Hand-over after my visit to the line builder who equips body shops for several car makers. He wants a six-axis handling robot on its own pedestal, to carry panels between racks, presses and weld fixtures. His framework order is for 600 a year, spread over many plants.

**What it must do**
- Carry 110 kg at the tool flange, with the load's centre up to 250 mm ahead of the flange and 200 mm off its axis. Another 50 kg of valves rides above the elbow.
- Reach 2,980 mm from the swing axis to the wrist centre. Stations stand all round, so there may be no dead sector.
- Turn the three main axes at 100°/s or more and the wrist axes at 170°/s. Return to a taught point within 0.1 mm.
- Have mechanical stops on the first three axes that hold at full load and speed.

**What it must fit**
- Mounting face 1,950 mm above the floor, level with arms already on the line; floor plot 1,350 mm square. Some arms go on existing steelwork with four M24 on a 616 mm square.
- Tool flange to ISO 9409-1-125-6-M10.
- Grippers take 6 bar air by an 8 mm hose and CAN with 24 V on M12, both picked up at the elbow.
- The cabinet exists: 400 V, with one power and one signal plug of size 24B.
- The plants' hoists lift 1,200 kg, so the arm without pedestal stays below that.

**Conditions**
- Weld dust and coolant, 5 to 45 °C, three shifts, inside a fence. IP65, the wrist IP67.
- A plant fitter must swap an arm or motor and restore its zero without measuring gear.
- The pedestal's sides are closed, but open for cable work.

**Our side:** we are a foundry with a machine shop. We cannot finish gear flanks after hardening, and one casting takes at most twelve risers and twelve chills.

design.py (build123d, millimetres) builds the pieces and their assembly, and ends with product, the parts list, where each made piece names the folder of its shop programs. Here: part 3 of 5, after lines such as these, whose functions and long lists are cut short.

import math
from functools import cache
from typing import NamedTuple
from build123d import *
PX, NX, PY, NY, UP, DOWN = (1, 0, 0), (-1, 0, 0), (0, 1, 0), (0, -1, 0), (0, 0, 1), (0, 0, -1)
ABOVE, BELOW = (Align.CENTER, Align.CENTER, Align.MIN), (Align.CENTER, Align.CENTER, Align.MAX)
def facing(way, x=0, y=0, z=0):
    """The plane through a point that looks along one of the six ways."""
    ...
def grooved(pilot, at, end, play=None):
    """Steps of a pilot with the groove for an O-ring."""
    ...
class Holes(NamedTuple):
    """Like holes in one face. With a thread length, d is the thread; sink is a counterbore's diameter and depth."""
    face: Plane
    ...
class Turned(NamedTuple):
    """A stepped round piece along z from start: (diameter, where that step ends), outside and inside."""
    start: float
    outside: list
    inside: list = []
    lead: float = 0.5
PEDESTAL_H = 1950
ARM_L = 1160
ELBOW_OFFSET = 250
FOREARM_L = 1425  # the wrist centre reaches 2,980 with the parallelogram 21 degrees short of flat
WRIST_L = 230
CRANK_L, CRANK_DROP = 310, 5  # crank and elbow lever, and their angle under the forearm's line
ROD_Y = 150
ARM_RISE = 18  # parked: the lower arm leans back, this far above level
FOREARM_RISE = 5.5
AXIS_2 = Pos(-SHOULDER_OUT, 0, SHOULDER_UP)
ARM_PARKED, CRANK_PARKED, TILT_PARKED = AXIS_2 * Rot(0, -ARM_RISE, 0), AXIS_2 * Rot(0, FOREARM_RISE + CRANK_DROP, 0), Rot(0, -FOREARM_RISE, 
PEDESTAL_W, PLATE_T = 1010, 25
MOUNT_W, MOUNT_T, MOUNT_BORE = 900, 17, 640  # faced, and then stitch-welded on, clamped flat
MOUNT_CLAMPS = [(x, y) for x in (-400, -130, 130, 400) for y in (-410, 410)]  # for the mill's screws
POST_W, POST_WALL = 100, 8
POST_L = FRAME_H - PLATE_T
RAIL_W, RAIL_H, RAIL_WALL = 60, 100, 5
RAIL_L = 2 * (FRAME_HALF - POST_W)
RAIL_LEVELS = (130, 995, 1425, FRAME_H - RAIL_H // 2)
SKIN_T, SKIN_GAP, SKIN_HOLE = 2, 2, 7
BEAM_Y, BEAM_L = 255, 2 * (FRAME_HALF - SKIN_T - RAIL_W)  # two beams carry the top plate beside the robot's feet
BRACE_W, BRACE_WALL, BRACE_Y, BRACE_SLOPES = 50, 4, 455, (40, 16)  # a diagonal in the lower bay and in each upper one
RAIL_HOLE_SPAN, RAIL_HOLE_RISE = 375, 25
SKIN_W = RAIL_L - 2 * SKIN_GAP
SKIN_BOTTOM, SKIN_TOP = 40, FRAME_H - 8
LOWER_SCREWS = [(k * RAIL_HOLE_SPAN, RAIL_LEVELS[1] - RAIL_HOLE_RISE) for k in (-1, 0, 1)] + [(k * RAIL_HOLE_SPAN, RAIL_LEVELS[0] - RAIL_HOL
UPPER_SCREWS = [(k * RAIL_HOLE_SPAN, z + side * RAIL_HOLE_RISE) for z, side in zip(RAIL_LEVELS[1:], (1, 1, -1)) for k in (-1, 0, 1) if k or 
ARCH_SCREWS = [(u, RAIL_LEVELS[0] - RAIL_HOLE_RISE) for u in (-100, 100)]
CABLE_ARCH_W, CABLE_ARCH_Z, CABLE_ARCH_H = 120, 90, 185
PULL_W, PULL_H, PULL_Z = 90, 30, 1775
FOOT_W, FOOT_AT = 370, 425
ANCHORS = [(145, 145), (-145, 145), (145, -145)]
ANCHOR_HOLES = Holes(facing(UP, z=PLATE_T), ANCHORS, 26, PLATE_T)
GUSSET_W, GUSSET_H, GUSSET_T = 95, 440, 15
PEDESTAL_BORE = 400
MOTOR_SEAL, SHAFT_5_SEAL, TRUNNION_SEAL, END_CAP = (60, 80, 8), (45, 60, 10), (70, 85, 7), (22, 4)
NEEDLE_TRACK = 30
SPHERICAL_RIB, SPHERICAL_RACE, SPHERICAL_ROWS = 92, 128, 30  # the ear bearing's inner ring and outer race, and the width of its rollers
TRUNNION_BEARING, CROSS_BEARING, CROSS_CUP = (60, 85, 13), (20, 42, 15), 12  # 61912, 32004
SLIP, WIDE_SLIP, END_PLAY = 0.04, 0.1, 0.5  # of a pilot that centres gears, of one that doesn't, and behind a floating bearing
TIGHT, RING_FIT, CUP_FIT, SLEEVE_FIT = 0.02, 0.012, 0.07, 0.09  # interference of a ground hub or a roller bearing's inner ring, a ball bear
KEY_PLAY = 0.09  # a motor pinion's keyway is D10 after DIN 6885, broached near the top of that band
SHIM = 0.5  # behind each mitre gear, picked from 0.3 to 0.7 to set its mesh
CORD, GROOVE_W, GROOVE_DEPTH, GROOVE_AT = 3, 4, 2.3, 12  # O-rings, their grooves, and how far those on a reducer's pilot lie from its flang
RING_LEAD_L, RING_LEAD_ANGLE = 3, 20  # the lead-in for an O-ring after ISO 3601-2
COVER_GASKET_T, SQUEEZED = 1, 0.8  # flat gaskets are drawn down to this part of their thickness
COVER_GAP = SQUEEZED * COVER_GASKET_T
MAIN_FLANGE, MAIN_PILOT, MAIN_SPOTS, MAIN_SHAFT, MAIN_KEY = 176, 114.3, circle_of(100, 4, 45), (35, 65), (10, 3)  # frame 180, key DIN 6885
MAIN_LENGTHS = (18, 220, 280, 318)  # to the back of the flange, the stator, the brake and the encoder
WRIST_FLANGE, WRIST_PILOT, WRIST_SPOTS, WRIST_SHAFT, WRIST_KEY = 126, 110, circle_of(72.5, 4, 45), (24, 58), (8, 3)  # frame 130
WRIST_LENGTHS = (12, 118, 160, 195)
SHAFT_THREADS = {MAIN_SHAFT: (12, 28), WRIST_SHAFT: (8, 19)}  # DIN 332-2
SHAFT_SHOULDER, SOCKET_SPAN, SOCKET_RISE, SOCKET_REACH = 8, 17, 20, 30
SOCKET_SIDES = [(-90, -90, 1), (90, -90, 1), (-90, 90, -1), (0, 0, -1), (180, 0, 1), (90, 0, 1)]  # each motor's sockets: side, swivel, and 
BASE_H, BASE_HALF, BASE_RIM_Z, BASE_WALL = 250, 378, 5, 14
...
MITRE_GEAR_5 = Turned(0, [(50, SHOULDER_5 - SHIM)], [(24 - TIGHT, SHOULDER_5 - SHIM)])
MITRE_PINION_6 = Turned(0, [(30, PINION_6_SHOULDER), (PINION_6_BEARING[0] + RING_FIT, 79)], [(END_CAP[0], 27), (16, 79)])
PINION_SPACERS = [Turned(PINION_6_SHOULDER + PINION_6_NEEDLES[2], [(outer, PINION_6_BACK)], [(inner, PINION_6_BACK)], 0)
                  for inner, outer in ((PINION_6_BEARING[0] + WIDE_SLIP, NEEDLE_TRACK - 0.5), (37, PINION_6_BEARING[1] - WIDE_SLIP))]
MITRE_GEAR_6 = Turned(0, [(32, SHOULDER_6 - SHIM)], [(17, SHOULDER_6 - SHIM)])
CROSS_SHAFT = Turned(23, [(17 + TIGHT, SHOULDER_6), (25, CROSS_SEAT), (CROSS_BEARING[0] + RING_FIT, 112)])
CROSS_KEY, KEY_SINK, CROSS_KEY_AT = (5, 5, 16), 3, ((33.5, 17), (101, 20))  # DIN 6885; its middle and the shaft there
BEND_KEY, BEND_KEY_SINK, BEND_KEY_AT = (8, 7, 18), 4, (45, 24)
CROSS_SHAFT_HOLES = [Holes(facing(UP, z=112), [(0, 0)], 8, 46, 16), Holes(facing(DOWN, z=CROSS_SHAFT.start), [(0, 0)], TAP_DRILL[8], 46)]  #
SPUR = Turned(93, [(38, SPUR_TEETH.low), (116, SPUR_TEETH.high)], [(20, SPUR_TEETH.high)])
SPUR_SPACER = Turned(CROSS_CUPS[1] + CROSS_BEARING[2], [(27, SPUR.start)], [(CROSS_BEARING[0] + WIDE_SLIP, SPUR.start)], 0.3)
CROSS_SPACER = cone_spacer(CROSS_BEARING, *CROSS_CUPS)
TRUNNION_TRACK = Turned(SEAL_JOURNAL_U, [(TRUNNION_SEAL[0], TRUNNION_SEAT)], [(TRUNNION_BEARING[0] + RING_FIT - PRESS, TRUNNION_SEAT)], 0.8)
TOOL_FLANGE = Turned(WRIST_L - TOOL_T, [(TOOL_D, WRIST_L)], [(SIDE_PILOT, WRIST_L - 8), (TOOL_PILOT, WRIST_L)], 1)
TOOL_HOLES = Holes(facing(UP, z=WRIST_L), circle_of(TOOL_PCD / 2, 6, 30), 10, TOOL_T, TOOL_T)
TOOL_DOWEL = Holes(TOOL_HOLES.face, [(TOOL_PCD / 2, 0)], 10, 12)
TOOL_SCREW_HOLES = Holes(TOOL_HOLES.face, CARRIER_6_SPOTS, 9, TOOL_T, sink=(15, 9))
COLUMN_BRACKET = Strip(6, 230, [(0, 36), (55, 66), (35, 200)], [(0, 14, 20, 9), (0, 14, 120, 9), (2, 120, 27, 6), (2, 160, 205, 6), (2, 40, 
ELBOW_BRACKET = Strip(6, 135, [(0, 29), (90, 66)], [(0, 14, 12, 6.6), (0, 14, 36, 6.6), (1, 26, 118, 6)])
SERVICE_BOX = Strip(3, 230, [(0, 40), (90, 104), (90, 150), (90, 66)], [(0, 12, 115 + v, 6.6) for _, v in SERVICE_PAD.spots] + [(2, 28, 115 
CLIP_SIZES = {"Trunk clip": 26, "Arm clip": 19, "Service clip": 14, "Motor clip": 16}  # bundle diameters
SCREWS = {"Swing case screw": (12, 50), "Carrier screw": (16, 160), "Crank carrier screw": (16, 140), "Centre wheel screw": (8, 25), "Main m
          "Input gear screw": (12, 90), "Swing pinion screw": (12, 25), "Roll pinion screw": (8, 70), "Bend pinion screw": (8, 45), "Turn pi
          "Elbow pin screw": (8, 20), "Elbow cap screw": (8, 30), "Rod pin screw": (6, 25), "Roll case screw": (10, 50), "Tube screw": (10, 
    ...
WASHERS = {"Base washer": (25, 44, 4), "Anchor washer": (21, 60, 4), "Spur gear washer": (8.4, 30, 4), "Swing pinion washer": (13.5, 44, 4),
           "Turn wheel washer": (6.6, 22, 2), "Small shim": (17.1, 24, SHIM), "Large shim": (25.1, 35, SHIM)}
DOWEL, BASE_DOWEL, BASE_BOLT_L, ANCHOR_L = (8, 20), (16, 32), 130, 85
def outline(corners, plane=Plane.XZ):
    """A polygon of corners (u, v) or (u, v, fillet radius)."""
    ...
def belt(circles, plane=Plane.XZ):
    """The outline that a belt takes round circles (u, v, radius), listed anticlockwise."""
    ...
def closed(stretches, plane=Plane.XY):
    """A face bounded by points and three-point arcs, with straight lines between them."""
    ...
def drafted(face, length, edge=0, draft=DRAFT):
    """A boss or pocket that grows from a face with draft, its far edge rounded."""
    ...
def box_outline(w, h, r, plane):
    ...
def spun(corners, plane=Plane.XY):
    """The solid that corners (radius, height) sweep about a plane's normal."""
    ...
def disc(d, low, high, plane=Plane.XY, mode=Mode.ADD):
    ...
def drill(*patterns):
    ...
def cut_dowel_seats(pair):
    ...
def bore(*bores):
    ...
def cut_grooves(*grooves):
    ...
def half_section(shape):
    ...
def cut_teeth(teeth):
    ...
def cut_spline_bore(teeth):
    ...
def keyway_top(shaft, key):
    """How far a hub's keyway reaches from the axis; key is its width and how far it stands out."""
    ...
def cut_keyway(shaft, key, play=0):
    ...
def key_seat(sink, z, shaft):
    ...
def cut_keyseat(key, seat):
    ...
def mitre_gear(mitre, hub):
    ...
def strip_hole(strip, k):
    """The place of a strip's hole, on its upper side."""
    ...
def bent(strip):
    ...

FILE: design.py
@cache
def wrist_outside():
    seat, lip = (TRUNNION_BEARING[0] + RING_FIT) / 2, TRUNNION_SEAL[0] / 2
    with BuildPart() as wrist:
        add(spun([(0, -TRUNNION_U), (seat - 1, -TRUNNION_U), (seat, 1 - TRUNNION_U), (seat, -SEAL_JOURNAL_U), (lip + 5, -SEAL_JOURNAL_U),
                  (lip + 6, -BARREL_U - 1), (BARREL_R, -BARREL_U, 4), (BARREL_R, 28, 20), (DRUM_R - 2, 64, 24), (DRUM_R, DRUM_Y), (0, DRUM_Y)], facing(PY)))
        Box(400, 400, 2 * WRIST_FLAT, mode=Mode.INTERSECT)
        add(spun([(0, 0), (NECK_R, 0), (NECK_R, 165, 80), (NECK_R + 14, TUBE_END - 32, 10), (NECK_FLANGE_R, TUBE_END - 30, 5), (NECK_FLANGE_R, TUBE_END), (0, TUBE_END)], facing(PX)))
        for holes in (*BARREL_PLUGS, NECK_EYE):
            add(spun([(0, 0), (11, 0, 1), (13, -16), (0, -16)], holes.face))
    return wrist.part


@cache
def wrist_room():
    with BuildPart() as room:
        add(spun([(0, -TRUNNION_U - 10), (17, -TRUNNION_U - 10), (17, -CROSS_WALL), (50, -CROSS_WALL, 8), (50, 36, 20), (70, 62), (70, DRUM_Y + 10), (0, DRUM_Y + 10)], facing(PY)))
        add(spun([(0, 12), (46.5, 12), (46.5, 160), (42, 160), (42, TUBE_END + 10), (0, TUBE_END + 10)], facing(PX)))
    return room.part


def circlip_grooves(seat):
    for low in CROSS_GROOVES:
        disc(CIRCLIP_GROOVE[0], low, low + CIRCLIP_GROOVE[1], seat.face.offset(-TRUNNION_U), Mode.SUBTRACT)


def make_wrist_housing():
    with BuildPart() as wrist:
        add(wrist_outside())
        add(wrist_room(), mode=Mode.SUBTRACT)
        bore(NECK_SEAT, CARTRIDGE_SEAT, DRUM_SEAT, CROSS_SEATS[0])
        circlip_grooves(CROSS_SEATS[0])
        add(facing(NY, y=-TRUNNION_SEAT - TRUNNION_BEARING[2]).location * ring(TRUNNION_GROOVE[0], TRUNNION_SEAL[0], TRUNNION_GROOVE[1]), mode=Mode.SUBTRACT)
        cut_grooves(NECK_GROOVE)
        drill(NECK_HOLES, NECK_DOWEL, NECK_EYE, CARTRIDGE_THREADS, DRUM_HOLES, DRUM_ZERO, *BARREL_PLUGS)
    return wrist.part


@cache
def tilt_outside():
    with BuildPart() as body:
        add(spun([(0, NOSE_U), (NOSE_R, NOSE_U), (NOSE_R - 1, 128, 14), (0, 76)], facing(DOWN)))
        Box(2 * WRIST_FLAT, 400, 400, mode=Mode.INTERSECT)
        add(drafted(-belt(WRIST_CASE, TILT_COVER_HOLES.face), CASE_U - CASE_IN - 1, 8))  # gear case
        add(spun([(0, CASE_IN), (WRIST_RIM_R - 3, CASE_IN, 4), (WRIST_RIM_R - 3, CASE_IN + 14, 4), (70, CASE_IN + 36), (0, CASE_IN + 36)], facing(NY)))
        add(spun([(0, 0), (10, 0), (11, -22), (0, -22)], GAUGE_HOLE.face))
        add(spun([(0, -14), (39, -14, 10), (39, 20), (46, CASE_IN + 4), (0, CASE_IN + 4)], facing(NY, z=-CROSS_DROP)))  # round the second cross shaft
        add(drafted(box_outline(116, 66, 14, facing(PY, 0, 40, -136)), SIDE_Y - 40))  # bridge to the side plate
    return body.part


@cache
def tilt_room():
    with BuildPart() as room:
        extrude(belt([(0, 0, SPUR_ROOM_R), (0, -CROSS_DROP, SPUR_ROOM_R)], TILT_SEAT.face), amount=40)
        disc(TRUNNION_BEARING[1] - 11, 50, 100, facing(NY))
        extrude(box_outline(62, 52, 6, facing(DOWN, 0, -20, -CROSS_DROP)), amount=45)
        add(spun([(0, 118), (44, 118, 10), (CASE_6_PILOT / 2 - 3, 140, 10), (CASE_6_PILOT / 2 - 3, NOSE_U + 10), (0, NOSE_U + 10)], facing(DOWN)))
        disc(CROSS_BEARING[1] + 18, CROSS_WALL, TRUNNION_U - 1, facing(NY, z=-CROSS_DROP), Mode.SUBTRACT)  # the boss round both bearings
        add(spun([(0, -7), (32, -7, 4), (32, CROSS_WALL, 6), (17, CROSS_WALL), (17, 100), (0, 100)], facing(NY, z=-CROSS_DROP)))
        extrude(box_outline(70, 20, 8, facing(PY, 0, 40, -138)), amount=55)
    return room.part


def make_tilting_body():
    with BuildPart() as body:
        add(tilt_outside())
        add(tilt_room(), mode=Mode.SUBTRACT)
        bore(TILT_SEAT, NOSE_SEAT, CROSS_SEATS[1])
        with Locations(NOSE_HOLES.face):  # leads the reducer's O-ring in
            Cone(CASE_6_PILOT / 2, CASE_6_PILOT / 2 + RING_LEAD_L * math.tan(math.radians(RING_LEAD_ANGLE)), RING_LEAD_L, align=BELOW, mode=Mode.SUBTRACT)
        circlip_grooves(CROSS_SEATS[1])
        drill(TILT_COVER_HOLES, NOSE_HOLES, BRIDGE_HOLES, BRIDGE_DOWELS, GAUGE_HOLE, TILT_ZERO, *NOSE_PLUGS)
    return body.part


@cache
def wrist_cover_outside():
    with BuildPart() as cover:
        add(drafted(belt(WRIST_CASE, WRIST_COVER_RIM), COVER_U - CASE_U - COVER_GAP, 3, 3))
        add(drafted(belt([(0, 0, SPUR_ROOM_R), (0, -CROSS_DROP, SPUR_ROOM_R)], TILT_COVER_HOLES.face), COVER_U - CASE_U - 12, 5, 5), mode=Mode.SUBTRACT)
    return cover.part


def make_wrist_cover():
    with BuildPart() as cover:
        add(wrist_cover_outside())
        drill(WRIST_COVER_HOLES, WRIST_COVER_PLUGS)
    return cover.part


@cache
def side_plate_outside():
    return drafted(-belt([(0, 0, 88), (-38, -151, 18), (38, -151, 18)], SIDE_SEAT.face), SIDE_T, 5, 3)


def make_side_plate():
    with BuildPart() as plate:
        add(side_plate_outside())
        bore(SIDE_SEAT)
        drill(SIDE_HOLES)
        cut_dowel_seats(SIDE_DOWELS)
    return plate.part


# ================================================================ turned pieces
def turned(shape, *holes):
    with BuildPart() as piece:
        revolve(half_section(shape), axis=Axis.Z)
        drill(*holes)
    return piece.part


def make_cable_sleeve():
    with BuildPart() as sleeve:
        add(turned(CABLE_SLEEVE))
        for end in (facing(UP, z=CABLE_SLEEVE.outside[-1][1]), facing(DOWN, z=CABLE_SLEEVE.start)):
            disc(BEAD_GROOVE[0], -BEAD_GROOVE[2], -BEAD_GROOVE[1], end, Mode.SUBTRACT)
    return sleeve.part


def make_sleeve_guard():
    return spun(SLEEVE_GUARD[0] + SLEEVE_GUARD[1][::-1])


def make_window_guard():
    return spun(WINDOW_GUARD[0] + WINDOW_GUARD[1][::-1])


def shoulder_flange(k):
    with BuildPart() as flange:
        revolve(half_section(MOTOR_FLANGES[k]), axis=Axis.Z)
        cut_grooves(FLANGE_GROOVE)
        drill(FLANGE_RINGS[k], FLANGE_MOTOR_HOLES, FLANGE_PLUGS)
    return flange.part


def make_arm_motor_flange():
    return shoulder_flange(0)


def make_crank_motor_flange():
    return shoulder_flange(1)


def make_rod_pin():
    return turned(ROD_PIN, ROD_PIN_HOLES)


def make_rod_sleeve():
    return turned(ROD_SLEEVE)


def make_elbow_pin():
    return turned(ELBOW_PIN, ELBOW_PIN_HOLES)


def make_elbow_sleeve():
    return turned(ELBOW_SLEEVE)


def make_elbow_cap():
    return turned(ELBOW_CAP, ELBOW_CAP_HOLES)


def make_steady_bush():
    return spun(STEADY_BUSH[0] + STEADY_BUSH[1][::-1])


def make_pinion_cartridge():
    return turned(CARTRIDGE, CARTRIDGE_HOLES)


def make_spur_gear_spacer():
    return turned(SPUR_SPACER)


def make_cross_spacer():
    return turned(CROSS_SPACER)


def make_inner_pinion_spacer():
    return turned(PINION_SPACERS[0])


def make_outer_pinion_spacer():
    return turned(PINION_SPACERS[1])


def make_rod_spacer():
    return turned(ROD_SPACER)


def make_elbow_spacer():
    return turned(ELBOW_SPACER)


def make_trunnion_track():
    return turned(TRUNNION_TRACK)


def make_tool_flange():
    return turned(TOOL_FLANGE, TOOL_HOLES, TOOL_DOWEL, TOOL_SCREW_HOLES, TOOL_ZERO)


def make_cross_shaft():
    with BuildPart() as shaft:
        revolve(half_section(CROSS_SHAFT), axis=Axis.Z)
        drill(*CROSS_SHAFT_HOLES)
        for at in CROSS_KEY_AT:
            cut_keyseat(CROSS_KEY, key_seat(KEY_SINK, *at))
    return shaft.part


# ================================================================ gears and drive shafts
def make_centre_wheel():
    with BuildPart() as wheel:
        revolve(half_section(WHEEL_1), axis=Axis.Z)
        drill(WHEEL_1_HOLES)
        cut_teeth(WHEEL_1_TEETH)
    return wheel.part


def keyed_gear(shape, teeth, key, play=0):
    with BuildPart() as gear:
        revolve(half_section(shape), axis=Axis.Z)
        cut_keyway(shape.inside[0][0], key, play)
        cut_teeth(teeth)
    return gear.part


def make_swing_pinion():
    return keyed_gear(PINION_1, PINION_1_TEETH, MAIN_KEY, KEY_PLAY)


def pinion_teeth(k):
    return PINION_TEETH._replace(low=PINIONS[k].outside[0][1], high=PINIONS[k].outside[1][1])


def make_roll_pinion():
    return keyed_gear(PINIONS[0], pinion_teeth(0), WRIST_KEY, KEY_PLAY)


def make_bend_pinion():
    return keyed_gear(PINIONS[1], pinion_teeth(1), WRIST_KEY, KEY_PLAY)


def make_turn_pinion():
    return keyed_gear(PINIONS[2], pinion_teeth(2), WRIST_KEY, KEY_PLAY)


def make_wrist_spur_gear():
    return keyed_gear(SPUR, SPUR_TEETH, (CROSS_KEY[0], 2))


def wheel_teeth(k):
    return WHEEL_TEETH._replace(low=WHEEL_PLANES[k], high=WHEEL_PLANES[k] + WHEEL_TEETH.high)


def splined_wheel(shape, teeth, spline):
    with BuildPart() as wheel:
        revolve(half_section(shape), axis=Axis.Z)
        cut_spline_bore(spline)
        cut_teeth(teeth)
    return wheel.part


def make_roll_wheel():
    return splined_wheel(WHEEL_4, wheel_teeth(0), SPLINE_4)


def make_bend_wheel():
    return splined_wheel(WHEEL_5, wheel_teeth(1), SPLINE_5)


def make_turn_wheel():
    return splined_wheel(WHEEL_6, wheel_teeth(2), SPLINE_6)


def make_outer_shaft():
    with BuildPart() as shaft:
        revolve(half_section(SHAFT_4), axis=Axis.Z)
        cut_teeth(SPLINE_4_FRONT)
        cut_teeth(SPLINE_4)
    return shaft.part


def make_middle_shaft_end():
    with BuildPart() as end:
        revolve(half_section(STUB_5), axis=Axis.Z)
        cut_teeth(SPLINE_5)
    return end.part


def make_inner_shaft_end():
    with BuildPart() as end:
        revolve(half_section(STUB_6), axis=Axis.Z)
        cut_teeth(SPLINE_6)
        drill(STUB_6_HOLE)
    return end.part


def ring(bore_d, outer_d, length):
    with BuildPart() as tube:
        with BuildSketch():
            Circle(outer_d / 2)
            Circle(bore_d / 2, mode=Mode.SUBTRACT)
        extrude(amount=length)
    return tube.part


def make_middle_shaft_tube():
    return turned(SHAFT_5_TUBE)


def make_seal_track():
    return turned(SEAL_TRACK)


def make_inner_shaft_tube():
    with BuildPart() as tube:
        add(ring(TUBE_6[0] - 2 * TUBE_6[1], TUBE_6[0], TUBE_6_L))
        drill(*TUBE_6_HOLES)
    return tube.part


def make_bend_mitre_pinion():
    with BuildPart() as pinion:
        add(mitre_gear(MITRE_5, MITRE_PINION_5))
        cut_spline_bore(SPLINE_5)
        disc(CIRCLIP_GROOVE[0], NEEDLE_GROOVE, PINION_6_SHOULDER, mode=Mode.SUBTRACT)
    return pinion.part

def make_bend_mitre_gear():
    with BuildPart() as gear:
        add(mitre_gear(MITRE_5, MITRE_GEAR_5))
        cut_keyway(MITRE_GEAR_5.inside[0][0], WRIST_KEY)
    return gear.part


def make_turn_mitre_pinion():
    with BuildPart() as pinion:
        add(mitre_gear(MITRE_6, MITRE_PINION_6))
        cut_spline_bore(SPLINE_6)
    return pinion.part


def make_turn_mitre_gear():
    with BuildPart() as gear:
        add(mitre_gear(MITRE_6, MITRE_GEAR_6))
        cut_keyway(MITRE_GEAR_6.inside[0][0], (CROSS_KEY[0], 2))
    return gear.part


# ================================================================ sheet pieces and the board
def make_column_bracket():
    return bent(COLUMN_BRACKET)


def make_elbow_bracket():
    return bent(ELBOW_BRACKET)


def make_service_hood():
    return bent(SERVICE_BOX)


def plate(w, h, t, spots=(), d=0, r=4):
    with BuildPart() as sheet:
        with BuildSketch():
            RectangleRounded(w, h, r)
            if spots:
                with Locations(*spots):
                    Circle(d / 2, mode=Mode.SUBTRACT)
        extrude(amount=t)
    return sheet.part


def panel_threads():
    face = facing(UP, z=PANEL_T)
    return [Holes(face, [(at + u, v) for at in SOCKET_AT for u, v in SOCKET_SPOTS], 4, PANEL_T, PANEL_T),
            Holes(face, [(BOARD_AT[0] + u, BOARD_AT[1] + v) for u, v in BOARD_SPOTS], 3, PANEL_T, PANEL_T), Holes(face, [PANEL_EARTH_AT], 6, PANEL_T, PANEL_T)]


def make_connector_panel():
    with BuildPart() as panel:
        add(plate(PANEL_W, PANEL_H, PANEL_T, PANEL_SPOTS, 6.6, 8))
        with BuildSketch():
            with Locations(*[(at, 0) for at in SOCKET_AT]):
                RectangleRounded(*SOCKET_CUT, 3)
            with Locations(*BULKHEAD_AT):
                Circle(BULKHEAD_HOLE / 2)
        extrude(amount=PANEL_T, mode=Mode.SUBTRACT)
        drill(*panel_threads())
    return panel.part


def make_panel_gasket():
    with BuildPart() as gasket:
        add(plate(PANEL_W, PANEL_H, GASKET_T, PANEL_SPOTS, 6.6, 8))
        extrude(box_outline(WINDOW_W, WINDOW_H, 12, Plane.XY), amount=GASKET_T, mode=Mode.SUBTRACT)
    return gasket.part


def make_wrist_cover_gasket():
    with BuildPart() as gasket:
        with BuildSketch():
            add(belt(WRIST_CASE, Plane.XY))
            add(belt([(x, z, SPUR_ROOM_R) for x, z, _ in WRIST_CASE], Plane.XY), mode=Mode.SUBTRACT)
            with Locations(*WRIST_CASE_SPOTS):
                Circle(WRIST_COVER_HOLES.d / 2, mode=Mode.SUBTRACT)
        extrude(amount=COVER_GASKET_T)
    return gasket.part


def make_cartridge_shim():
    with BuildPart() as shim:
        add(ring(CARTRIDGE_D + 1, CARTRIDGE_COLLAR - 1, SHIM))
        drill(Holes(facing(UP, z=SHIM), CARTRIDGE_SPOTS, CARTRIDGE_HOLES.d, SHIM))
    return shim.part


def make_index_plate():
    return plate(INDEX_W, INDEX_H, INDEX_T, BASE_INDEX_HOLES.spots, 6.6)


def make_type_plate():
    return plate(*TYPE_PLATE)


def make_interface_board():
    with BuildPart() as board:
        add(plate(*BOARD_SIZE, BOARD_SPOTS, 3.2, 2))
        drill(Holes(facing(UP, *CELL_HOLDER_AT, BOARD_SIZE[2]), CELL_HOLDER_PEGS, PEG_HOLE, BOARD_SIZE[2]))
    return board.part


# ================================================================ pedestal
def pedestal_threads():
    return Holes(facing(UP, z=PLATE_T), BASE_FEET, 24, PLATE_T, PLATE_T)


def make_pedestal_top():
    with BuildPart() as top:
        add(plate(PEDESTAL_W, PEDESTAL_W, PLATE_T, [(0, 0)], PEDESTAL_BORE, 12))
        drill(pedestal_threads())
    return top.part


def mount_holes(t=MOUNT_T):
    """For the mill's screws, and for the robot's dowels."""
    return Holes(facing(UP, z=t), MOUNT_CLAMPS, 8.5, t), Holes(facing(UP, z=t), BASE_DOWEL_SPOTS, BASE_DOWEL[0], t)


def make_mounting_plate(t=MOUNT_T):
    with BuildPart() as mount:
        add(plate(MOUNT_W, MOUNT_W, t, BASE_FEET, BASE_BOLT_HOLES.d, 12))
        Hole(MOUNT_BORE / 2)
        drill(*mount_holes(t))
    return mount.part


def make_pedestal_foot():
    return plate(FOOT_W, FOOT_W, PLATE_T, ANCHORS, ANCHOR_HOLES.d, 12)


def make_gusset():
    with BuildPart() as gusset:
        extrude(outline([(0, 0), (GUSSET_W, 0), (GUSSET_W, 60), (GUSSET_T, GUSSET_H), (0, GUSSET_H)], Plane.XY), amount=GUSSET_T)
    return gusset.part


def box_tube(w, h, wall, length):
    with BuildPart() as tube:
        with BuildSketch():
            RectangleRounded(w, h, 2 * wall)
            RectangleRounded(w - 2 * wall, h - 2 * wall, wall, mode=Mode.SUBTRACT)
        extrude(amount=length)
    return tube.part


def make_post():
    return box_tube(POST_W, POST_W, POST_WALL, POST_L)


def make_beam():
    return box_tube(RAIL_H, RAIL_W, RAIL_WALL, BEAM_L)


def brace_length(slope):
    return RAIL_L / math.cos(math.radians(slope))


def brace(slope):
    """Both ends are cut to lie on the posts."""
    with BuildPart() as tube:
        with Locations((0, 0, -BRACE_W)):
            add(box_tube(BRACE_W, BRACE_W, BRACE_WALL, brace_length(slope) + 2 * BRACE_W))
        for z, keep in ((0, Keep.TOP), (brace_length(slope), Keep.BOTTOM)):
            split(bisect_by=facing(UP, z=z).rotated((0, -slope, 0)), keep=keep)
    return tube.part


def make_lower_brace():
    return brace(BRACE_SLOPES[0])


def make_upper_brace():
    return brace(BRACE_SLOPES[1])


def rail_holes():
    return Holes(facing(PY, 0, RAIL_W / 2, RAIL_L / 2), [(u, k * RAIL_HOLE_SPAN) for u in (-RAIL_HOLE_RISE, RAIL_HOLE_RISE) for k in (-1, 0, 1)] + [(-RAIL_HOLE_RISE, v) for v, _ in ARCH_SCREWS], 5, RAIL_WALL, RAIL_WALL)


def make_rail():
    with BuildPart() as rail:
        add(box_tube(RAIL_H, RAIL_W, RAIL_WALL, RAIL_L))
        drill(rail_holes())
    return rail.part


def skin(low, high, screws):
    with BuildPart() as panel:
        with BuildSketch():
            with Locations((0, (low + high) / 2)):
                RectangleRounded(SKIN_W, high - low, 3)
            with Locations(*screws):
                Circle(SKIN_HOLE / 2, mode=Mode.SUBTRACT)
        extrude(amount=SKIN_T)
    return panel.part


def make_lower_panel():
    return skin(SKIN_BOTTOM, RAIL_LEVELS[1] - SKIN_GAP, LOWER_SCREWS)


def make_upper_panel():
    return skin(RAIL_LEVELS[1] + SKIN_GAP, SKIN_TOP, UPPER_SCREWS)


def make_cable_panel():
    with BuildPart() as panel:
        add(make_lower_panel())
        drill(Holes(facing(UP, z=SKIN_T), ARCH_SCREWS, SKIN_HOLE, SKIN_T))
        half, spring = CABLE_ARCH_W / 2, CABLE_ARCH_Z + CABLE_ARCH_H - CABLE_ARCH_W / 2
        extrude(closed([[(half, CABLE_ARCH_Z)], [(half, spring), (0, spring + half), (-half, spring)], [(-half, CABLE_ARCH_Z)]]), amount=SKIN_T, mode=Mode.SUBTRACT)
    return panel.part


def make_access_panel():
    with BuildPart() as panel:
        add(make_upper_panel())
        extrude(box_outline(PULL_W, PULL_H, 3, facing(UP, 0, PULL_Z)), amount=SKIN_T, mode=Mode.SUBTRACT)
    return panel.part


# ================================================================ bought: servo motors
def motor_outline(flange):
    """A square with its corners cut back to clear the flange screws."""
    a, b = flange / 2, flange * 0.3
    return outline([p for sx, sy, turn in ((1, 1, 1), (-1, 1, -1), (-1, -1, 1), (1, -1, -1)) for p in [(sx * a, sy * b), (sx * (b + 2), sy * (b + 2), flange / 12), (sx * b, sy * a)][::turn]], Plane.XY)


def motor_stator(flange, pilot, spots, hole, shaft, lengths):
    """The flange's face is z = 0, and the shaft points to +z."""
    with BuildPart() as stator:
        extrude(box_outline(flange, flange, flange / 14, Plane.XY), amount=-lengths[0])
        extrude(motor_outline(flange), amount=-lengths[1])
        disc(pilot - SLIP, 0, 4)
        disc(shaft[0] + 8, -lengths[1], 4, mode=Mode.SUBTRACT)
        disc(flange / 2 + 2, 20 - lengths[1], -30, mode=Mode.SUBTRACT)
        drill(Holes(Plane.XY, spots, hole, lengths[0]))
    return stator.part


def motor_rotor(flange, shaft, key, lengths):
    with BuildPart() as rotor:
        revolve(half_section(Turned(-lengths[2] - 14, [(shaft[0] + 7, 22 - lengths[1]), (flange / 2, -32), (shaft[0] + 7, SHAFT_SHOULDER), shaft])), axis=Axis.Z)
        with BuildSketch(facing(PX, 0, 0, (SHAFT_SHOULDER + shaft[1]) / 2)):
            SlotOverall(shaft[1] - 18, key[0] - SLIP, rotation=90)
        extrude(amount=shaft[0] / 2 + key[1])
        drill(Holes(facing(UP, z=shaft[1]), [(0, 0)], *SHAFT_THREADS[shaft]))
    return rotor.part


def motor_brake(flange, shaft, lengths):
    with BuildPart() as brake:
        extrude(Pos(0, 0, -lengths[1]) * motor_outline(flange), amount=lengths[1] - lengths[2])
        disc(shaft[0] + 8, -lengths[2], 0, mode=Mode.SUBTRACT)
    return brake.part


def motor_encoder(flange, shaft, lengths):
    with BuildPart() as encoder:
        with BuildSketch(Plane.XY.offset(-lengths[3])) as eight:
            RegularPolygon(flange / 2, 8, major_radius=False, rotation=22.5)
            fillet(eight.vertices(), flange / 4)
        extrude(amount=lengths[3] - lengths[2])
        fillet(encoder.faces().sort_by(Axis.Z)[0].edges(), 5)
        disc(shaft[0] + 8, -lengths[2] - 16, 0, mode=Mode.SUBTRACT)
    return encoder.part


def make_motor_socket():
    """An angled M23 socket that can be swivelled on its foot; its mouth looks along +x."""
    with BuildPart() as socket:
        Cylinder(13, SOCKET_RISE, align=ABOVE)
        disc(27, -14, SOCKET_REACH, facing(PX, z=SOCKET_RISE))
    return socket.part


# ================================================================ bought: cycloidal reducers, each a case, an output carrier and an input
def make_swing_reducer_case():
    shape = Turned(CASE_1_BOTTOM, grooved(CASE_1_PILOT, BASE_H - GROOVE_AT, BASE_H, 2 * WIDE_SLIP) + [(2 * CASE_1_R, BASE_H + CASE_1_FLANGE), (CASE_1_PILOT, CASE_1_TOP)], [(2 * CARRIER_1_R + 0.1, CASE_1_TOP)], 1)
    return turned(shape, Holes(facing(UP, z=BASE_H + CASE_1_FLANGE), CASE_1_SPOTS, 13.5, CASE_1_FLANGE), CASE_1_DRAIN)


def make_swing_reducer_carrier():
    shape = Turned(CASE_1_BOTTOM, [(2 * CARRIER_1_R, CASE_1_TOP + 1), (2 * CARRIER_1_BAND, COLUMN_Z), (GEAR_ROOM_D - SLIP, COLUMN_Z + 6)], [(SLEEVE_TIP, 255), (WHEEL_1_PILOT + 0.1, COLUMN_Z), (GEAR_ROOM_D - 24, COLUMN_Z + 6)], 1)
    return turned(shape, Holes(facing(UP, z=COLUMN_Z), CARRIER_1_SPOTS, 17.5, COLUMN_Z - CASE_1_BOTTOM))


def swing_input():
    return Holes(facing(UP, z=WHEEL_1_Z), WHEEL_1_HOLES.spots, 8, 13, 13)


def make_swing_reducer_input():
    shape = Turned(256, [(WHEEL_1_PILOT, WHEEL_1_Z - 13), (176, WHEEL_1_Z), (WHEEL_1_PILOT - SLIP, WHEEL_1_Z + 14)], [(SLEEVE_D + 10, WHEEL_1_Z + 14)], 1)
    return turned(shape, swing_input())


def shoulder_reducer_case(c):
    """z counts outward from the cheek's seat."""
    shape = Turned(c.inner - c.seat - 4, grooved(c.pilot, -GROOVE_AT, 0) + [(c.case_d, CASE_FLANGE)] + grooved(c.pilot, SPIGOT_GROOVE, CASE_SPIGOT), [(2 * c.carrier_r + 0.1, CASE_SPIGOT)], 1)
    return turned(shape, Holes(facing(UP, z=CASE_FLANGE), c.ring, 13.5, CASE_FLANGE))


def shoulder_reducer_carrier(c):
    face = OUTPUT_U - c.seat
    shape = Turned(face - 6, [(CARRIER_PILOT - SLIP, face), (2 * c.carrier_r, CARRIER_BACK)], [(0, -54), (MOTOR_SEAL[0] + 2, CARRIER_BACK)], 1)
    return turned(shape, Holes(facing(UP, z=CARRIER_BACK), c.carrier_spots, 17.5, CARRIER_BACK - face))


def make_input_gear():
    """z counts from the motor's flange."""
    with BuildPart() as gear:
        revolve(half_section(Turned(SHAFT_SHOULDER, [(MOTOR_SEAL[0], 76), (36, INPUT_GEAR_END)], [(MAIN_SHAFT[0] + SLIP / 2, MAIN_SHAFT[1] + 1), (13.5, INPUT_GEAR_END)], 1)), axis=Axis.Z)
        Box(keyway_top(MAIN_SHAFT[0], MAIN_KEY), MAIN_KEY[0], MAIN_SHAFT[1], align=(Align.MIN, Align.CENTER, Align.MIN), mode=Mode.SUBTRACT)
    return gear.part


def make_roll_reducer_case():
    """z is the elbow housing's x."""
    front = HOUSING_FRONT - CASE_4_FLANGE
    shape = Turned(TUBE_ROOT - FOREARM_L + 3, [(2 * TUBE_FLANGE_R + 4, front), (CASE_4_D, HOUSING_FRONT)] + grooved(CASE_4_PILOT, HOUSING_FRONT + GROOVE_AT, CASE_4_BACK), [(2 * CARRIER_4_R + 0.1, CASE_4_BACK)], 1)
    return turned(shape, Holes(facing(UP, z=HOUSING_FRONT), CASE_4_SPOTS, 11, CASE_4_FLANGE))


def roll_output():
    return Holes(facing(DOWN, z=TUBE_ROOT - FOREARM_L), [(u, -v) for u, v in CARRIER_4_SPOTS], 10, 24, 24)


def make_roll_reducer_carrier():
    face = TUBE_ROOT - FOREARM_L
    return turned(Turned(face - 6, [(CARRIER_4_PILOT - SLIP, face), (2 * CARRIER_4_R, CASE_4_BACK)], [(60, face + 14.9), (104.1, face + 25.1), (96.1, CASE_4_BACK)], 1), roll_output())


def make_roll_reducer_input():
    with BuildPart() as sleeve:
        revolve(half_section(Turned(TUBE_ROOT - FOREARM_L + 15, [(104, TUBE_ROOT - FOREARM_L + 25), (96, SPLINE_4_FRONT.high)], [(80, SPLINE_4_FRONT.low - 3), (WHEEL_4.inside[0][0], SPLINE_4_FRONT.high)])), axis=Axis.Z)
        cut_spline_bore(SPLINE_4)
    return sleeve.part


def make_bend_reducer_case():
    """z counts from the wrist centre."""
    top = DRUM_Y + CASE_5_FLANGE
    shape = Turned(CASE_5_BACK, grooved(CASE_5_PILOT, DRUM_Y - GROOVE_AT, DRUM_Y) + [(2 * DRUM_R - 2, top)], [(2 * CARRIER_5_R + 0.1, top)], 1)
    return turned(shape, Holes(facing(UP, z=top), CASE_5_SPOTS, 9, CASE_5_FLANGE, sink=(15, 9)))


def bend_output():
    return Holes(facing(UP, z=SIDE_Y), CARRIER_5_SPOTS, 10, 23, 23)


def make_bend_reducer_carrier():
    return turned(Turned(CASE_5_BACK, [(2 * CARRIER_5_R, SIDE_Y), (SIDE_PILOT - SLIP, SIDE_Y + 5)], [(36.1, 126), (0, SIDE_Y + 5)], 1), bend_output())


def keyed_input(shape, key, sink, at):
    with BuildPart() as shaft:
        revolve(half_section(shape), axis=Axis.Z)
        cut_keyseat(key, key_seat(sink, *at))
    return shaft.part


def make_bend_reducer_input():
    return keyed_input(Turned(34, [(24, SHOULDER_5), (36, 125)]), BEND_KEY, BEND_KEY_SINK, BEND_KEY_AT)


def make_turn_reducer_case():
    top = NOSE_U + CASE_6_FLANGE
    shape = Turned(CASE_6_BACK, grooved(CASE_6_PILOT, NOSE_U - GROOVE_AT, NOSE_U) + [(2 * CASE_6_R, top)], [(2 * CARRIER_6_R + 0.1, WRIST_L - TOOL_T - 1), (TOOL_D + 1, top)], 1)
    return turned(shape, Holes(facing(UP, z=top), CASE_6_SPOTS, 9, CASE_6_FLANGE, sink=(14, 9)), CASE_6_ZERO)


def turn_output():
    return Holes(facing(UP, z=WRIST_L - TOOL_T), CARRIER_6_SPOTS, 8, 18, 18)


def make_turn_reducer_carrier():
    face = WRIST_L - TOOL_T
    return turned(Turned(CASE_6_BACK, [(2 * CARRIER_6_R, face), (SIDE_PILOT - SLIP, face + 8)], [(30.1, 196), (0, face + 8)], 1), turn_output())


def make_turn_reducer_input():
    return keyed_input(Turned(CROSS_SHAFT.start, [CROSS_SHAFT.outside[0], (30, 195 - CROSS_DROP)]), CROSS_KEY, KEY_SINK, CROSS_KEY_AT[0])


# ================================================================ bought: bearings, seals and fasteners
def ball_track(size, play, mode):
    d, outer, width = size
    ball = min(0.15 * (outer - d), 0.36 * width)
    with Locations((0, 0, width / 2)):
        Torus(d / 2 + (outer - d) / 6 + 0.6 * ball, ball + play, mode=mode)


def bearing_inner(size):
    d, outer, width = size
    with BuildPart() as inner:
        revolve(half_section(Turned(0, [(d + (outer - d) / 3, width)], [(d, width)], 0.3)), axis=Axis.Z)
        ball_track(size, SLIP, Mode.SUBTRACT)
    return inner.part


def bearing_outer(size):
    """The outer ring with balls and seals, which stand back from the faces."""
    d, outer, width = size
    lip = outer - (outer - d) / 3
    with BuildPart() as race:
        revolve(half_section(Turned(0, [(outer, width)], [(lip, 0.5), (d + (outer - d) / 3 + 0.1, width - 0.5), (lip, width)], 0.3)), axis=Axis.Z)
        ball_track(size, 0, Mode.ADD)
    return race.part


def barrel_rollers(size, play):
    """The room that both rows of a spherical roller bearing sweep."""
    d, _, width = size
    with BuildPart() as rollers:
        with Locations((0, 0, width / 2)):
            Sphere(SPHERICAL_RACE / 2 + play)
            Cylinder(SPHERICAL_RACE, SPHERICAL_ROWS + 2 * play, mode=Mode.INTERSECT)
            Cylinder(d / 2 + 1, width, mode=Mode.SUBTRACT)
    return rollers.part


def spherical_inner(size):
    """The inner ring with its rollers and cage."""
    d, _, width = size
    with BuildPart() as inner:
        revolve(half_section(Turned(0, [(SPHERICAL_RIB, width)], [(d, width)], 1)), axis=Axis.Z)
        add(barrel_rollers(size, 0))
    return inner.part


def spherical_outer(size):
    """The outer ring with its seals, which stand back from the faces."""
    _, outer, width = size
    with BuildPart() as race:
        revolve(half_section(Turned(0, [(outer, width)], [(SPHERICAL_RACE, 0.5), (SPHERICAL_RIB + 0.1, width - 0.5), (SPHERICAL_RACE, width)], 0.3)), axis=Axis.Z)
        add(barrel_rollers(size, SLIP), mode=Mode.SUBTRACT)
    return race.part


def needle_inner(size):
    d, _, width = size
    return turned(Turned(0, [(NEEDLE_TRACK, width)], [(d, width)], 0.3))


def needle_outer(size):
    """The outer ring with the needles between its two ribs."""
    _, outer, width = size
    return turned(Turned(0, [(outer, width)], [(NEEDLE_TRACK + 2, 2), (NEEDLE_TRACK + SLIP, width - 2), (NEEDLE_TRACK + 2, width)], 0.3))


def taper_cup(size, cup):
    d, outer, _ = size
    return spun([(outer / 2, 0, 1), (outer / 2, cup), (outer / 2 - 1.5, cup), (outer / 2 - 1.5 - cup / 4, 0)])


def taper_cone(size, cup):
    """The inner ring with its rollers and cage."""
    d, outer, width = size
    race = outer / 2 - 1.54
    return spun([(d / 2, 0), (d / 2 + 4, 0), (race - (cup - 1) / 4, 1), (race, cup), (race - 3, width - 2), (race - 3, width), (d / 2, width, 1)])


def lip_seal(size):
    """DIN 3760; the air side is z = 0."""
    d, outer, width = size
    return spun([(d / 2 + 1, 0), (outer / 2, 0), (outer / 2, width), (outer / 2 - 2, width), (outer / 2 - 2, 2), (d / 2 + 3, 2), (d / 2 + 3, width - 1), (d / 2 + 1, width - 1), (d / 2, width - 2), (d / 2, width - 2.5), (d / 2 + 1, 2)])


def o_ring(d):
    with BuildPart() as cord:
        Torus((d + CORD) / 2, CORD / 2)
    return cord.part


def lock_nut(size):
    """DIN 981."""
    d, outer, width = size
    with BuildPart() as nut:
        revolve(half_section(Turned(0, [(outer, width)], [(d, width)], 1)), axis=Axis.Z)
        with PolarLocations(outer / 2, 4):
            Box(5, 6, 3 * width, mode=Mode.SUBTRACT)
    return nut.part


def circlip(bore_d, outer_d, t):
    with BuildPart() as clip:
        add(ring(bore_d, outer_d, t))
        Box(outer_d, outer_d / 8, 3 * t, align=(Align.MIN, Align.CENTER, Align.CENTER), mode=Mode.SUBTRACT)
    return clip.part


def hex_socket(across, top, depth):
    with BuildSketch(Plane.XY.offset(top)) as socket:
        RegularPolygon(across / 2, 6, major_radius=False)
    extrude(socket.sketch, amount=-depth, mode=Mode.SUBTRACT)


@cache
def cap_screw(d, length):
    """ISO 4762."""
    head, key = {3: (5.5, 2.5), 4: (7, 3), 5: (8.5, 4), 6: (10, 5), 8: (13, 6), 10: (16, 8), 12: (18, 10), 16: (24, 14)}[d]
    with BuildPart() as screw:
        revolve(outline([(0, -length), (0.4 * d, -length), (d / 2, 0.1 * d - length), (d / 2, 0), (head / 2, 0), (head / 2, 0.9 * d), (head / 2 - 0.1 * d, d), (0, d)]), axis=Axis.Z)
        hex_socket(key, d, 0.55 * d)
    return screw.part


def make_button_screw():
    """ISO 7380 M5x8."""
    with BuildPart() as screw:
        revolve(closed([[(0, -8)], [(2.5, -8)], [(2.5, 0)], [(4.75, 0), (3.8, 1.7), (2, 2.75)], [(0, 2.75)]], Plane.XZ), axis=Axis.Z)
        hex_socket(3, 2.75, 1.6)
    return screw.part


def hexagon(across, height, d, length):
    """A hexagon bolt, or with no length a nut."""
    with BuildPart() as piece:
        with BuildSketch():
            RegularPolygon(across / 2, 6, major_radius=False)
        extrude(amount=height)
        Cone(across / 2 + 1.7 * height, across / 2 - 0.2, height, align=ABOVE, mode=Mode.INTERSECT)
        if length:
            Cylinder(d / 2, length, align=BELOW)
        else:
            Hole(d / 2)
    return piece.part


def make_standoff():
    with BuildPart() as standoff:
        add(hexagon(5.5, BOARD_LIFT, 3, PANEL_T))
        drill(Holes(facing(UP, z=BOARD_LIFT), [(0, 0)], 3, 7, 7))
    return standoff.part


def pin(d, length):
    return turned(Turned(0, [(d, length)], lead=d / 16))


def make_diamond_pin():
    """Its head is relieved toward the other pin, and bears only across."""
    d, length = BASE_DOWEL
    with BuildPart() as dowel:
        add(pin(d, length))
        with BuildSketch(Plane.XY.offset(length / 2)):
            Circle(d)
            Polygon((0.36 * d, 0), (0, 0.7 * d), (-0.36 * d, 0), (0, -0.7 * d), mode=Mode.SUBTRACT)
        extrude(amount=length, mode=Mode.SUBTRACT)
    return dowel.part


def make_end_cap():
    return turned(Turned(0, [(END_CAP[0] + 0.3, END_CAP[1])], [(0, 1.5), (END_CAP[0] - 3, END_CAP[1])], 0.3))


def parallel_key(width, height, length):
    with BuildPart() as key:
        with BuildSketch():
            SlotOverall(length, width)
        extrude(amount=height)
        chamfer(key.faces().filter_by(Axis.Z).edges(), 0.3)
    return key.part


def make_grease_plug():
    """DIN 908 M10x1."""
    with BuildPart() as plug:
        Cylinder(5, 8, align=BELOW)
        Cylinder(7, 3, align=ABOVE)
        hex_socket(5, 3, 5)
    return plug.part


def buffer(d, height, stud):
    return spun([(0, -1.5 * stud), (stud / 2, -1.5 * stud), (stud / 2, 0), (d / 2, 0), (d / 2 - 1, height, 4), (0, height)])


def clip_eye(d):
    """Where the bundle lies in a P-clip whose screw is on the origin; it runs along y."""
    return Pos(-d / 2 - 9, 0, d / 2 + 2.5)


def p_clip(d):
    eye = facing(PY, *clip_eye(d).position)
    with BuildPart() as clip:
        with Locations((8, 0, 0)):
            Box(d / 2 + 17, 15, 2, align=(Align.MAX, Align.CENTER, Align.MIN))
        disc(d + 4.6, -7.5, 7.5, eye)
        disc(d, -7.5, 7.5, eye, Mode.SUBTRACT)
        Cylinder(3.2, 4, mode=Mode.SUBTRACT)
    return clip.part


def make_flush_pull():
    with BuildPart() as pull:
        extrude(box_outline(PULL_W + 8, PULL_H + 8, 5, Plane.XY), amount=2)
        extrude(box_outline(PULL_W - 0.6, PULL_H - 0.6, 3, Plane.XY), amount=-14)
        barb = [(PULL_H / 2 + 0.6, -SKIN_T - 0.1), (PULL_H / 2 + 0.6, -SKIN_T - 1), (PULL_H / 2 - 0.5, -8)]
        extrude(outline(barb + [(-v, z) for v, z in barb[::-1]], Plane.YZ), amount=10, both=True)
        extrude(box_outline(PULL_W - 3, PULL_H - 3, 2, facing(UP, z=2)), amount=-14, mode=Mode.SUBTRACT)
    return pull.part


def make_panel_socket():
    """A bulkhead housing of size 24B with its insert."""
    with BuildPart() as socket:
        add(plate(43, 140, 4, SOCKET_SPOTS, 4.5))
        extrude(box_outline(43, 120, 5, Plane.XY), amount=28)
        extrude(box_outline(35, 111, 3, facing(UP, z=28)), amount=-12, mode=Mode.SUBTRACT)
        extrude(box_outline(SOCKET_CUT[0] - 1, SOCKET_CUT[1] - 2, 3, Plane.XY), amount=-12)
    return socket.part


def bulkhead(nose_d, nose_l, bore_d):
    """A coupling that goes through a wall; its collar lies on z = 0."""
    with BuildPart() as coupling:
        add(hexagon(19, 5, BULKHEAD_D, BULKHEAD_L))
        disc(nose_d, 0, nose_l)
        if bore_d:
            Hole(bore_d / 2)
    return coupling.part


def make_cable_gland():
    """A split frame whose rubber insert seals round each core; the insert is drawn with one hole"""
    with BuildPart() as gland:
        add(plate(*GLAND_SIZE, GLAND_HOLES.spots, 6.6, 8))
        Hole(CLIP_SIZES["Trunk clip"] / 2)
    return gland.part


# ================================================================ where the links stand, parked
FLIP = Rot(180, 0, 0)
ROBOT = Pos(0, 0, PEDESTAL_H)
SHOULDER, ARM, CRANK = ROBOT * AXIS_2, ROBOT * ARM_PARKED, ROBOT * CRANK_PARKED
ROD = Pos((CRANK * Pos(CRANK_L, ROD_Y, 0)).position) * Rot(0, -ARM_RISE, 0)
ELBOW = Pos((ARM * Pos(ARM_L, 0, 0)).position) * Rot(0, FOREARM_RISE, 0)
HOUSING = ELBOW * Pos(0, 0, ELBOW_OFFSET)
WRIST = HOUSING * Pos(-FOREARM_L, 0, 0)

TILT = WRIST * TILT_PARKED
DOG = ROBOT * Rot(0, 0, DOG_SWING) * DOG_TRACK.offset(-DOG_FOOT[1]).location
QUARTERS = [Rot(0, 0, angle) for angle in (-90, 0, 90, 180)]  # the pedestal's sides, from the front


def along(frame, z):
    return frame * Pos(0, 0, z)


def on(frame, places):
    return [frame * at for at in places]


def meshing(teeth, mate_teeth, toward, mate_angle=0):
    """The angle at which a gear meshes with a mate that sees it in the direction toward."""
    return toward + 180 + ((toward - mate_angle) * mate_teeth - 180) / teeth


PANEL = ROBOT * BASE_PANEL_HOLES.face.location * Pos(0, 0, SQUEEZED * GASKET_T)
BOARD = PANEL * Pos(*BOARD_AT) * Rot(0, 180, 0) * Pos(0, 0, BOARD_LIFT)
SEATS = [ROBOT * c.plane.offset(c.seat).location for c in CHEEKS]
ELBOW_AXIS = ELBOW * facing(NY).location
ROD_AXES = [CRANK * CRANK_EYE.face.offset(-FORK_HALF).location, HOUSING * LEVER_EYE.face.offset(-FORK_HALF).location]
GEAR_AXIS, NECK_AXIS, NOSE_AXIS = HOUSING * facing(PX).location, WRIST * facing(PX).location, TILT * facing(DOWN).location
SPUR_ANGLE = meshing(SPUR_TEETH.count, SPUR_TEETH.count, -90, -FOREARM_RISE)
CROSS_AXES = [WRIST * facing(NY).location, TILT * facing(NY, z=-CROSS_DROP).location * Rot(0, 0, SPUR_ANGLE)]
BEND_INPUT = WRIST * facing(PY).location * Rot(0, 0, 180 / MITRE_5[0])
TURN_INPUT = along(NOSE_AXIS, CROSS_DROP) * Rot(0, 0, meshing(MITRE_6[0], MITRE_6[0], -90, SPUR_ANGLE))
MOTORS = [ROBOT * MOTOR_1_SEAT.face.location * FLIP] + [along(seat, MOTOR_FACE) * FLIP for seat in SEATS] + [HOUSING * seat.face.location * FLIP for seat in MOTOR_SEATS]
ROTOR_ANGLES = [meshing(PINION_1_TEETH.count, WHEEL_1_TEETH.count, 0), 0, 0] + [meshing(PINION_TEETH.count, WHEEL_TEETH.count, angle) for angle in MOTOR_ANGLES]
ROTORS = [at * Rot(0, 0, -angle) for at, angle in zip(MOTORS, ROTOR_ANGLES)]
COLUMN_BRACKET_AT = ROBOT * COLUMN_BRACKET_HOLES.places(COLUMN_BRACKET.t)[1] * Rot(0, 0, 90) * strip_hole(COLUMN_BRACKET, 0).inverse()
ELBOW_BRACKET_AT = HOUSING * GEAR_COVER_BRACKET_HOLES.places(ELBOW_BRACKET.t)[1] * Rot(0, 0, 180) * strip_hole(ELBOW_BRACKET, 0).inverse()
SERVICE_BOX_AT = HOUSING * SERVICE_PAD.places(SERVICE_BOX.t)[-1] * Rot(0, 0, 180) * strip_hole(SERVICE_BOX, 0).inverse()
GLAND = ROBOT * GLAND_HOLES.face.location
BULKHEADS = {"elbow": [SERVICE_BOX_AT * strip_hole(SERVICE_BOX, k) for k in (-2, -1)], "base": [PANEL * Pos(*spot, PANEL_T) for spot in BULKHEAD_AT]}  # air, fieldbus
CLIPS = {"column": ("Trunk clip", "column", COLUMN_BRACKET_AT * along(strip_hole(COLUMN_BRACKET, 2), -COLUMN_BRACKET.t) * FLIP * Rot(0, 0, 90)),
         "shoulder": ("Arm clip", "column", COLUMN_BRACKET_AT * along(strip_hole(COLUMN_BRACKET, 3), -COLUMN_BRACKET.t) * FLIP * Rot(0, 0, 180)),
         "deck": ("Motor clip", "column", ROBOT * COLUMN_CLIP_HOLE.places()[0]),
         "leg": ("Motor clip", "column", ROBOT * LEG_CLIP_HOLE.places()[0]),
         "arm": ("Arm clip", "lower arm", ARM * ARM_CLIP_HOLE.places()[0] * Rot(0, 0, -90)),
         "elbow": ("Arm clip", "elbow", ELBOW_BRACKET_AT * strip_hole(ELBOW_BRACKET, 2) * Rot(0, 0, -125)),
         "service": ("Service clip", "elbow", HOUSING * GEAR_COVER_CLIP_HOLE.places()[0] * Rot(0, 0, -90)),
         "bracket": ("Motor clip", "column", COLUMN_BRACKET_AT * along(strip_hole(COLUMN_BRACKET, 4), -COLUMN_BRACKET.t) * FLIP * Rot(0, 0, 90))}
EARTHS = {"base": ("base", ROBOT * BASE_EARTH_HOLE.places()[0], PY), "column": ("column", ROBOT * COLUMN_EARTH_HOLE.places()[0], NY), "arm": ("lower arm", ARM * ARM_EARTH_HOLE.places()[0], PX),
          "elbow": ("elbow", HOUSING * GEAR_COVER_EARTH_HOLE.places()[0], NY), "panel": ("base", PANEL * Pos(*PANEL_EARTH_AT) * FLIP, PX)}  # and the way each wire leaves


def motor_sockets(k):
    """The feet of a motor's power and encoder sockets."""
    flange, lengths = (MAIN_FLANGE, MAIN_LENGTHS) if k < 3 else (WRIST_FLANGE, WRIST_LENGTHS)
    side, swivel, order = SOCKET_SIDES[k]
    foot = MOTORS[k] * Rot(0, 0, side) * Pos(flange / 2, 0, -(lengths[1] + lengths[2]) / 2) * Rot(0, 90, 0) * Rot(0, 0, swivel)
    return [foot * Pos(0, s * SOCKET_SPAN, 0) for s in (order, -order)]


# ================================================================ copies, and the steps that fit them
PLACES, BODIES, JOINS, HOLDERS = {}, {"base": []}, [], {}


def point(at):
    return [round(c, 3) for c in at.position]


def direction(at, way=UP):
    return [round(c, 6) for c in (at * Pos(*way)).position - at.position]


def enter(name, body, at, **joins):
    """Names a copy, gives it to a body, and lists its joins."""
    PLACES.setdefault(name, []).append(at)
    copy = f"{name}-{len(PLACES[name])}"
    BODIES.setdefault(body, []).append(copy)
    JOINS.extend([copy, other, kind] for kind, others in joins.items() for other in ([others] if isinstance(others, str) else others))
    return copy


def step(copies, at, way, travel):
    return [{"put": copies, "from": direction(at, way), "travel": travel}]


def fit(name, body, places, way=UP, travel=60, **joins):
    """The steps that bring copies of a piece from a way in the piece's own frame."""
    ways = {}
    for at in places if isinstance(places, list) else [places]:
        ways.setdefault(tuple(direction(at, way)), step([], at, way, travel)[0])["put"].append(enter(name, body, at, **joins))
    return list(ways.values())


def screws(name, body, places):
    return fit(name, body, places, travel=SCREWS[name][1] + 20)


def singly(steps):
    return [one | {"put": [copy]} for one in steps for copy in one["put"]]


def built_aside(name, at, way, travel, *steps):
    first, *rest = sum(steps, [])
    return [{"group": name, "steps": [{"put": first["put"]}] + rest}] + step(["@" + name], at, way, travel)


def bearing(name, at, way, shaft, seat, travel=60):
    """shaft and seat: the body of each ring, and the copy that it is pressed to, unless it floats."""
    return step([enter(f"{name} {ring} ring", body, at, press=list(tight)) for ring, (body, *tight) in (("inner", shaft), ("outer", seat))], at, way, travel)


def motor(k):
    body, size = ("column", "Main") if k < 3 else ("elbow", "Wrist")
    parts = [enter(f"{size} motor {part}", body, MOTORS[k]) for part in ("stator", "brake", "encoder")] + [enter(f"{size} motor socket", body, at) for at in motor_sockets(k)]
    return [{"put": parts + [enter(f"{size} motor rotor", f"rotor {k + 1}", ROTORS[k])]}]


def motor_pinion(k, name, shape, washer):
    """It slides over the key, and a screw in the shaft's end draws it against the shoulder."""
    body, end = f"rotor {k + 1}", along(ROTORS[k], shape.inside[0][1])
    return fit(f"{name} pinion", body, ROTORS[k], travel=90) + fit(washer, body, end) + screws(f"{name} pinion screw", body, along(end, WASHERS[washer][2]))


def reducer(name, groove, **parts):
    """parts: the body and the place of case, carrier and input."""
    body, at = parts["case"]
    return [{"put": [enter(f"{name} reducer {part}", *where) for part, where in parts.items()]}] + fit(f"{name} O-ring", body, along(at, groove), UP if name == "Roll" else DOWN, 90)


def clip(name):
    piece, body, at = CLIPS[name]
    travel = 160 if name in ("arm", "bracket") else 25  # in by the lower arm's window, or past motor 1
    steps = fit(piece, body, at, travel=travel)
    HOLDERS[name] = steps[0]["put"][0]
    return steps + fit("Clip screw", body, along(at, 2), travel=travel)


def earth_washer(name):
    """Its teeth bite through the paint."""
    body, at, _ = EARTHS[name]
    steps = fit("Earth lock washer", body, at, travel=20)
    HOLDERS[f"{name} earth"] = steps[0]["put"][0]
    return steps


def earth_screw(name):
    """It clamps the wire's ring lug on the toothed washer."""
    body, at, _ = EARTHS[name]
    return screws("Earth screw", body, along(at, WASHERS["Earth lock washer"][2] + EARTH_LUG_T))


def couplings(body, wall):
    air, bus = BULKHEADS[body]
    return fit("Air coupling", body, air, travel=30) + fit("Fieldbus coupling", body, bus, travel=30) + fit("Coupling nut", body, [along(at, -wall) * FLIP for at in (air, bus)], travel=30)
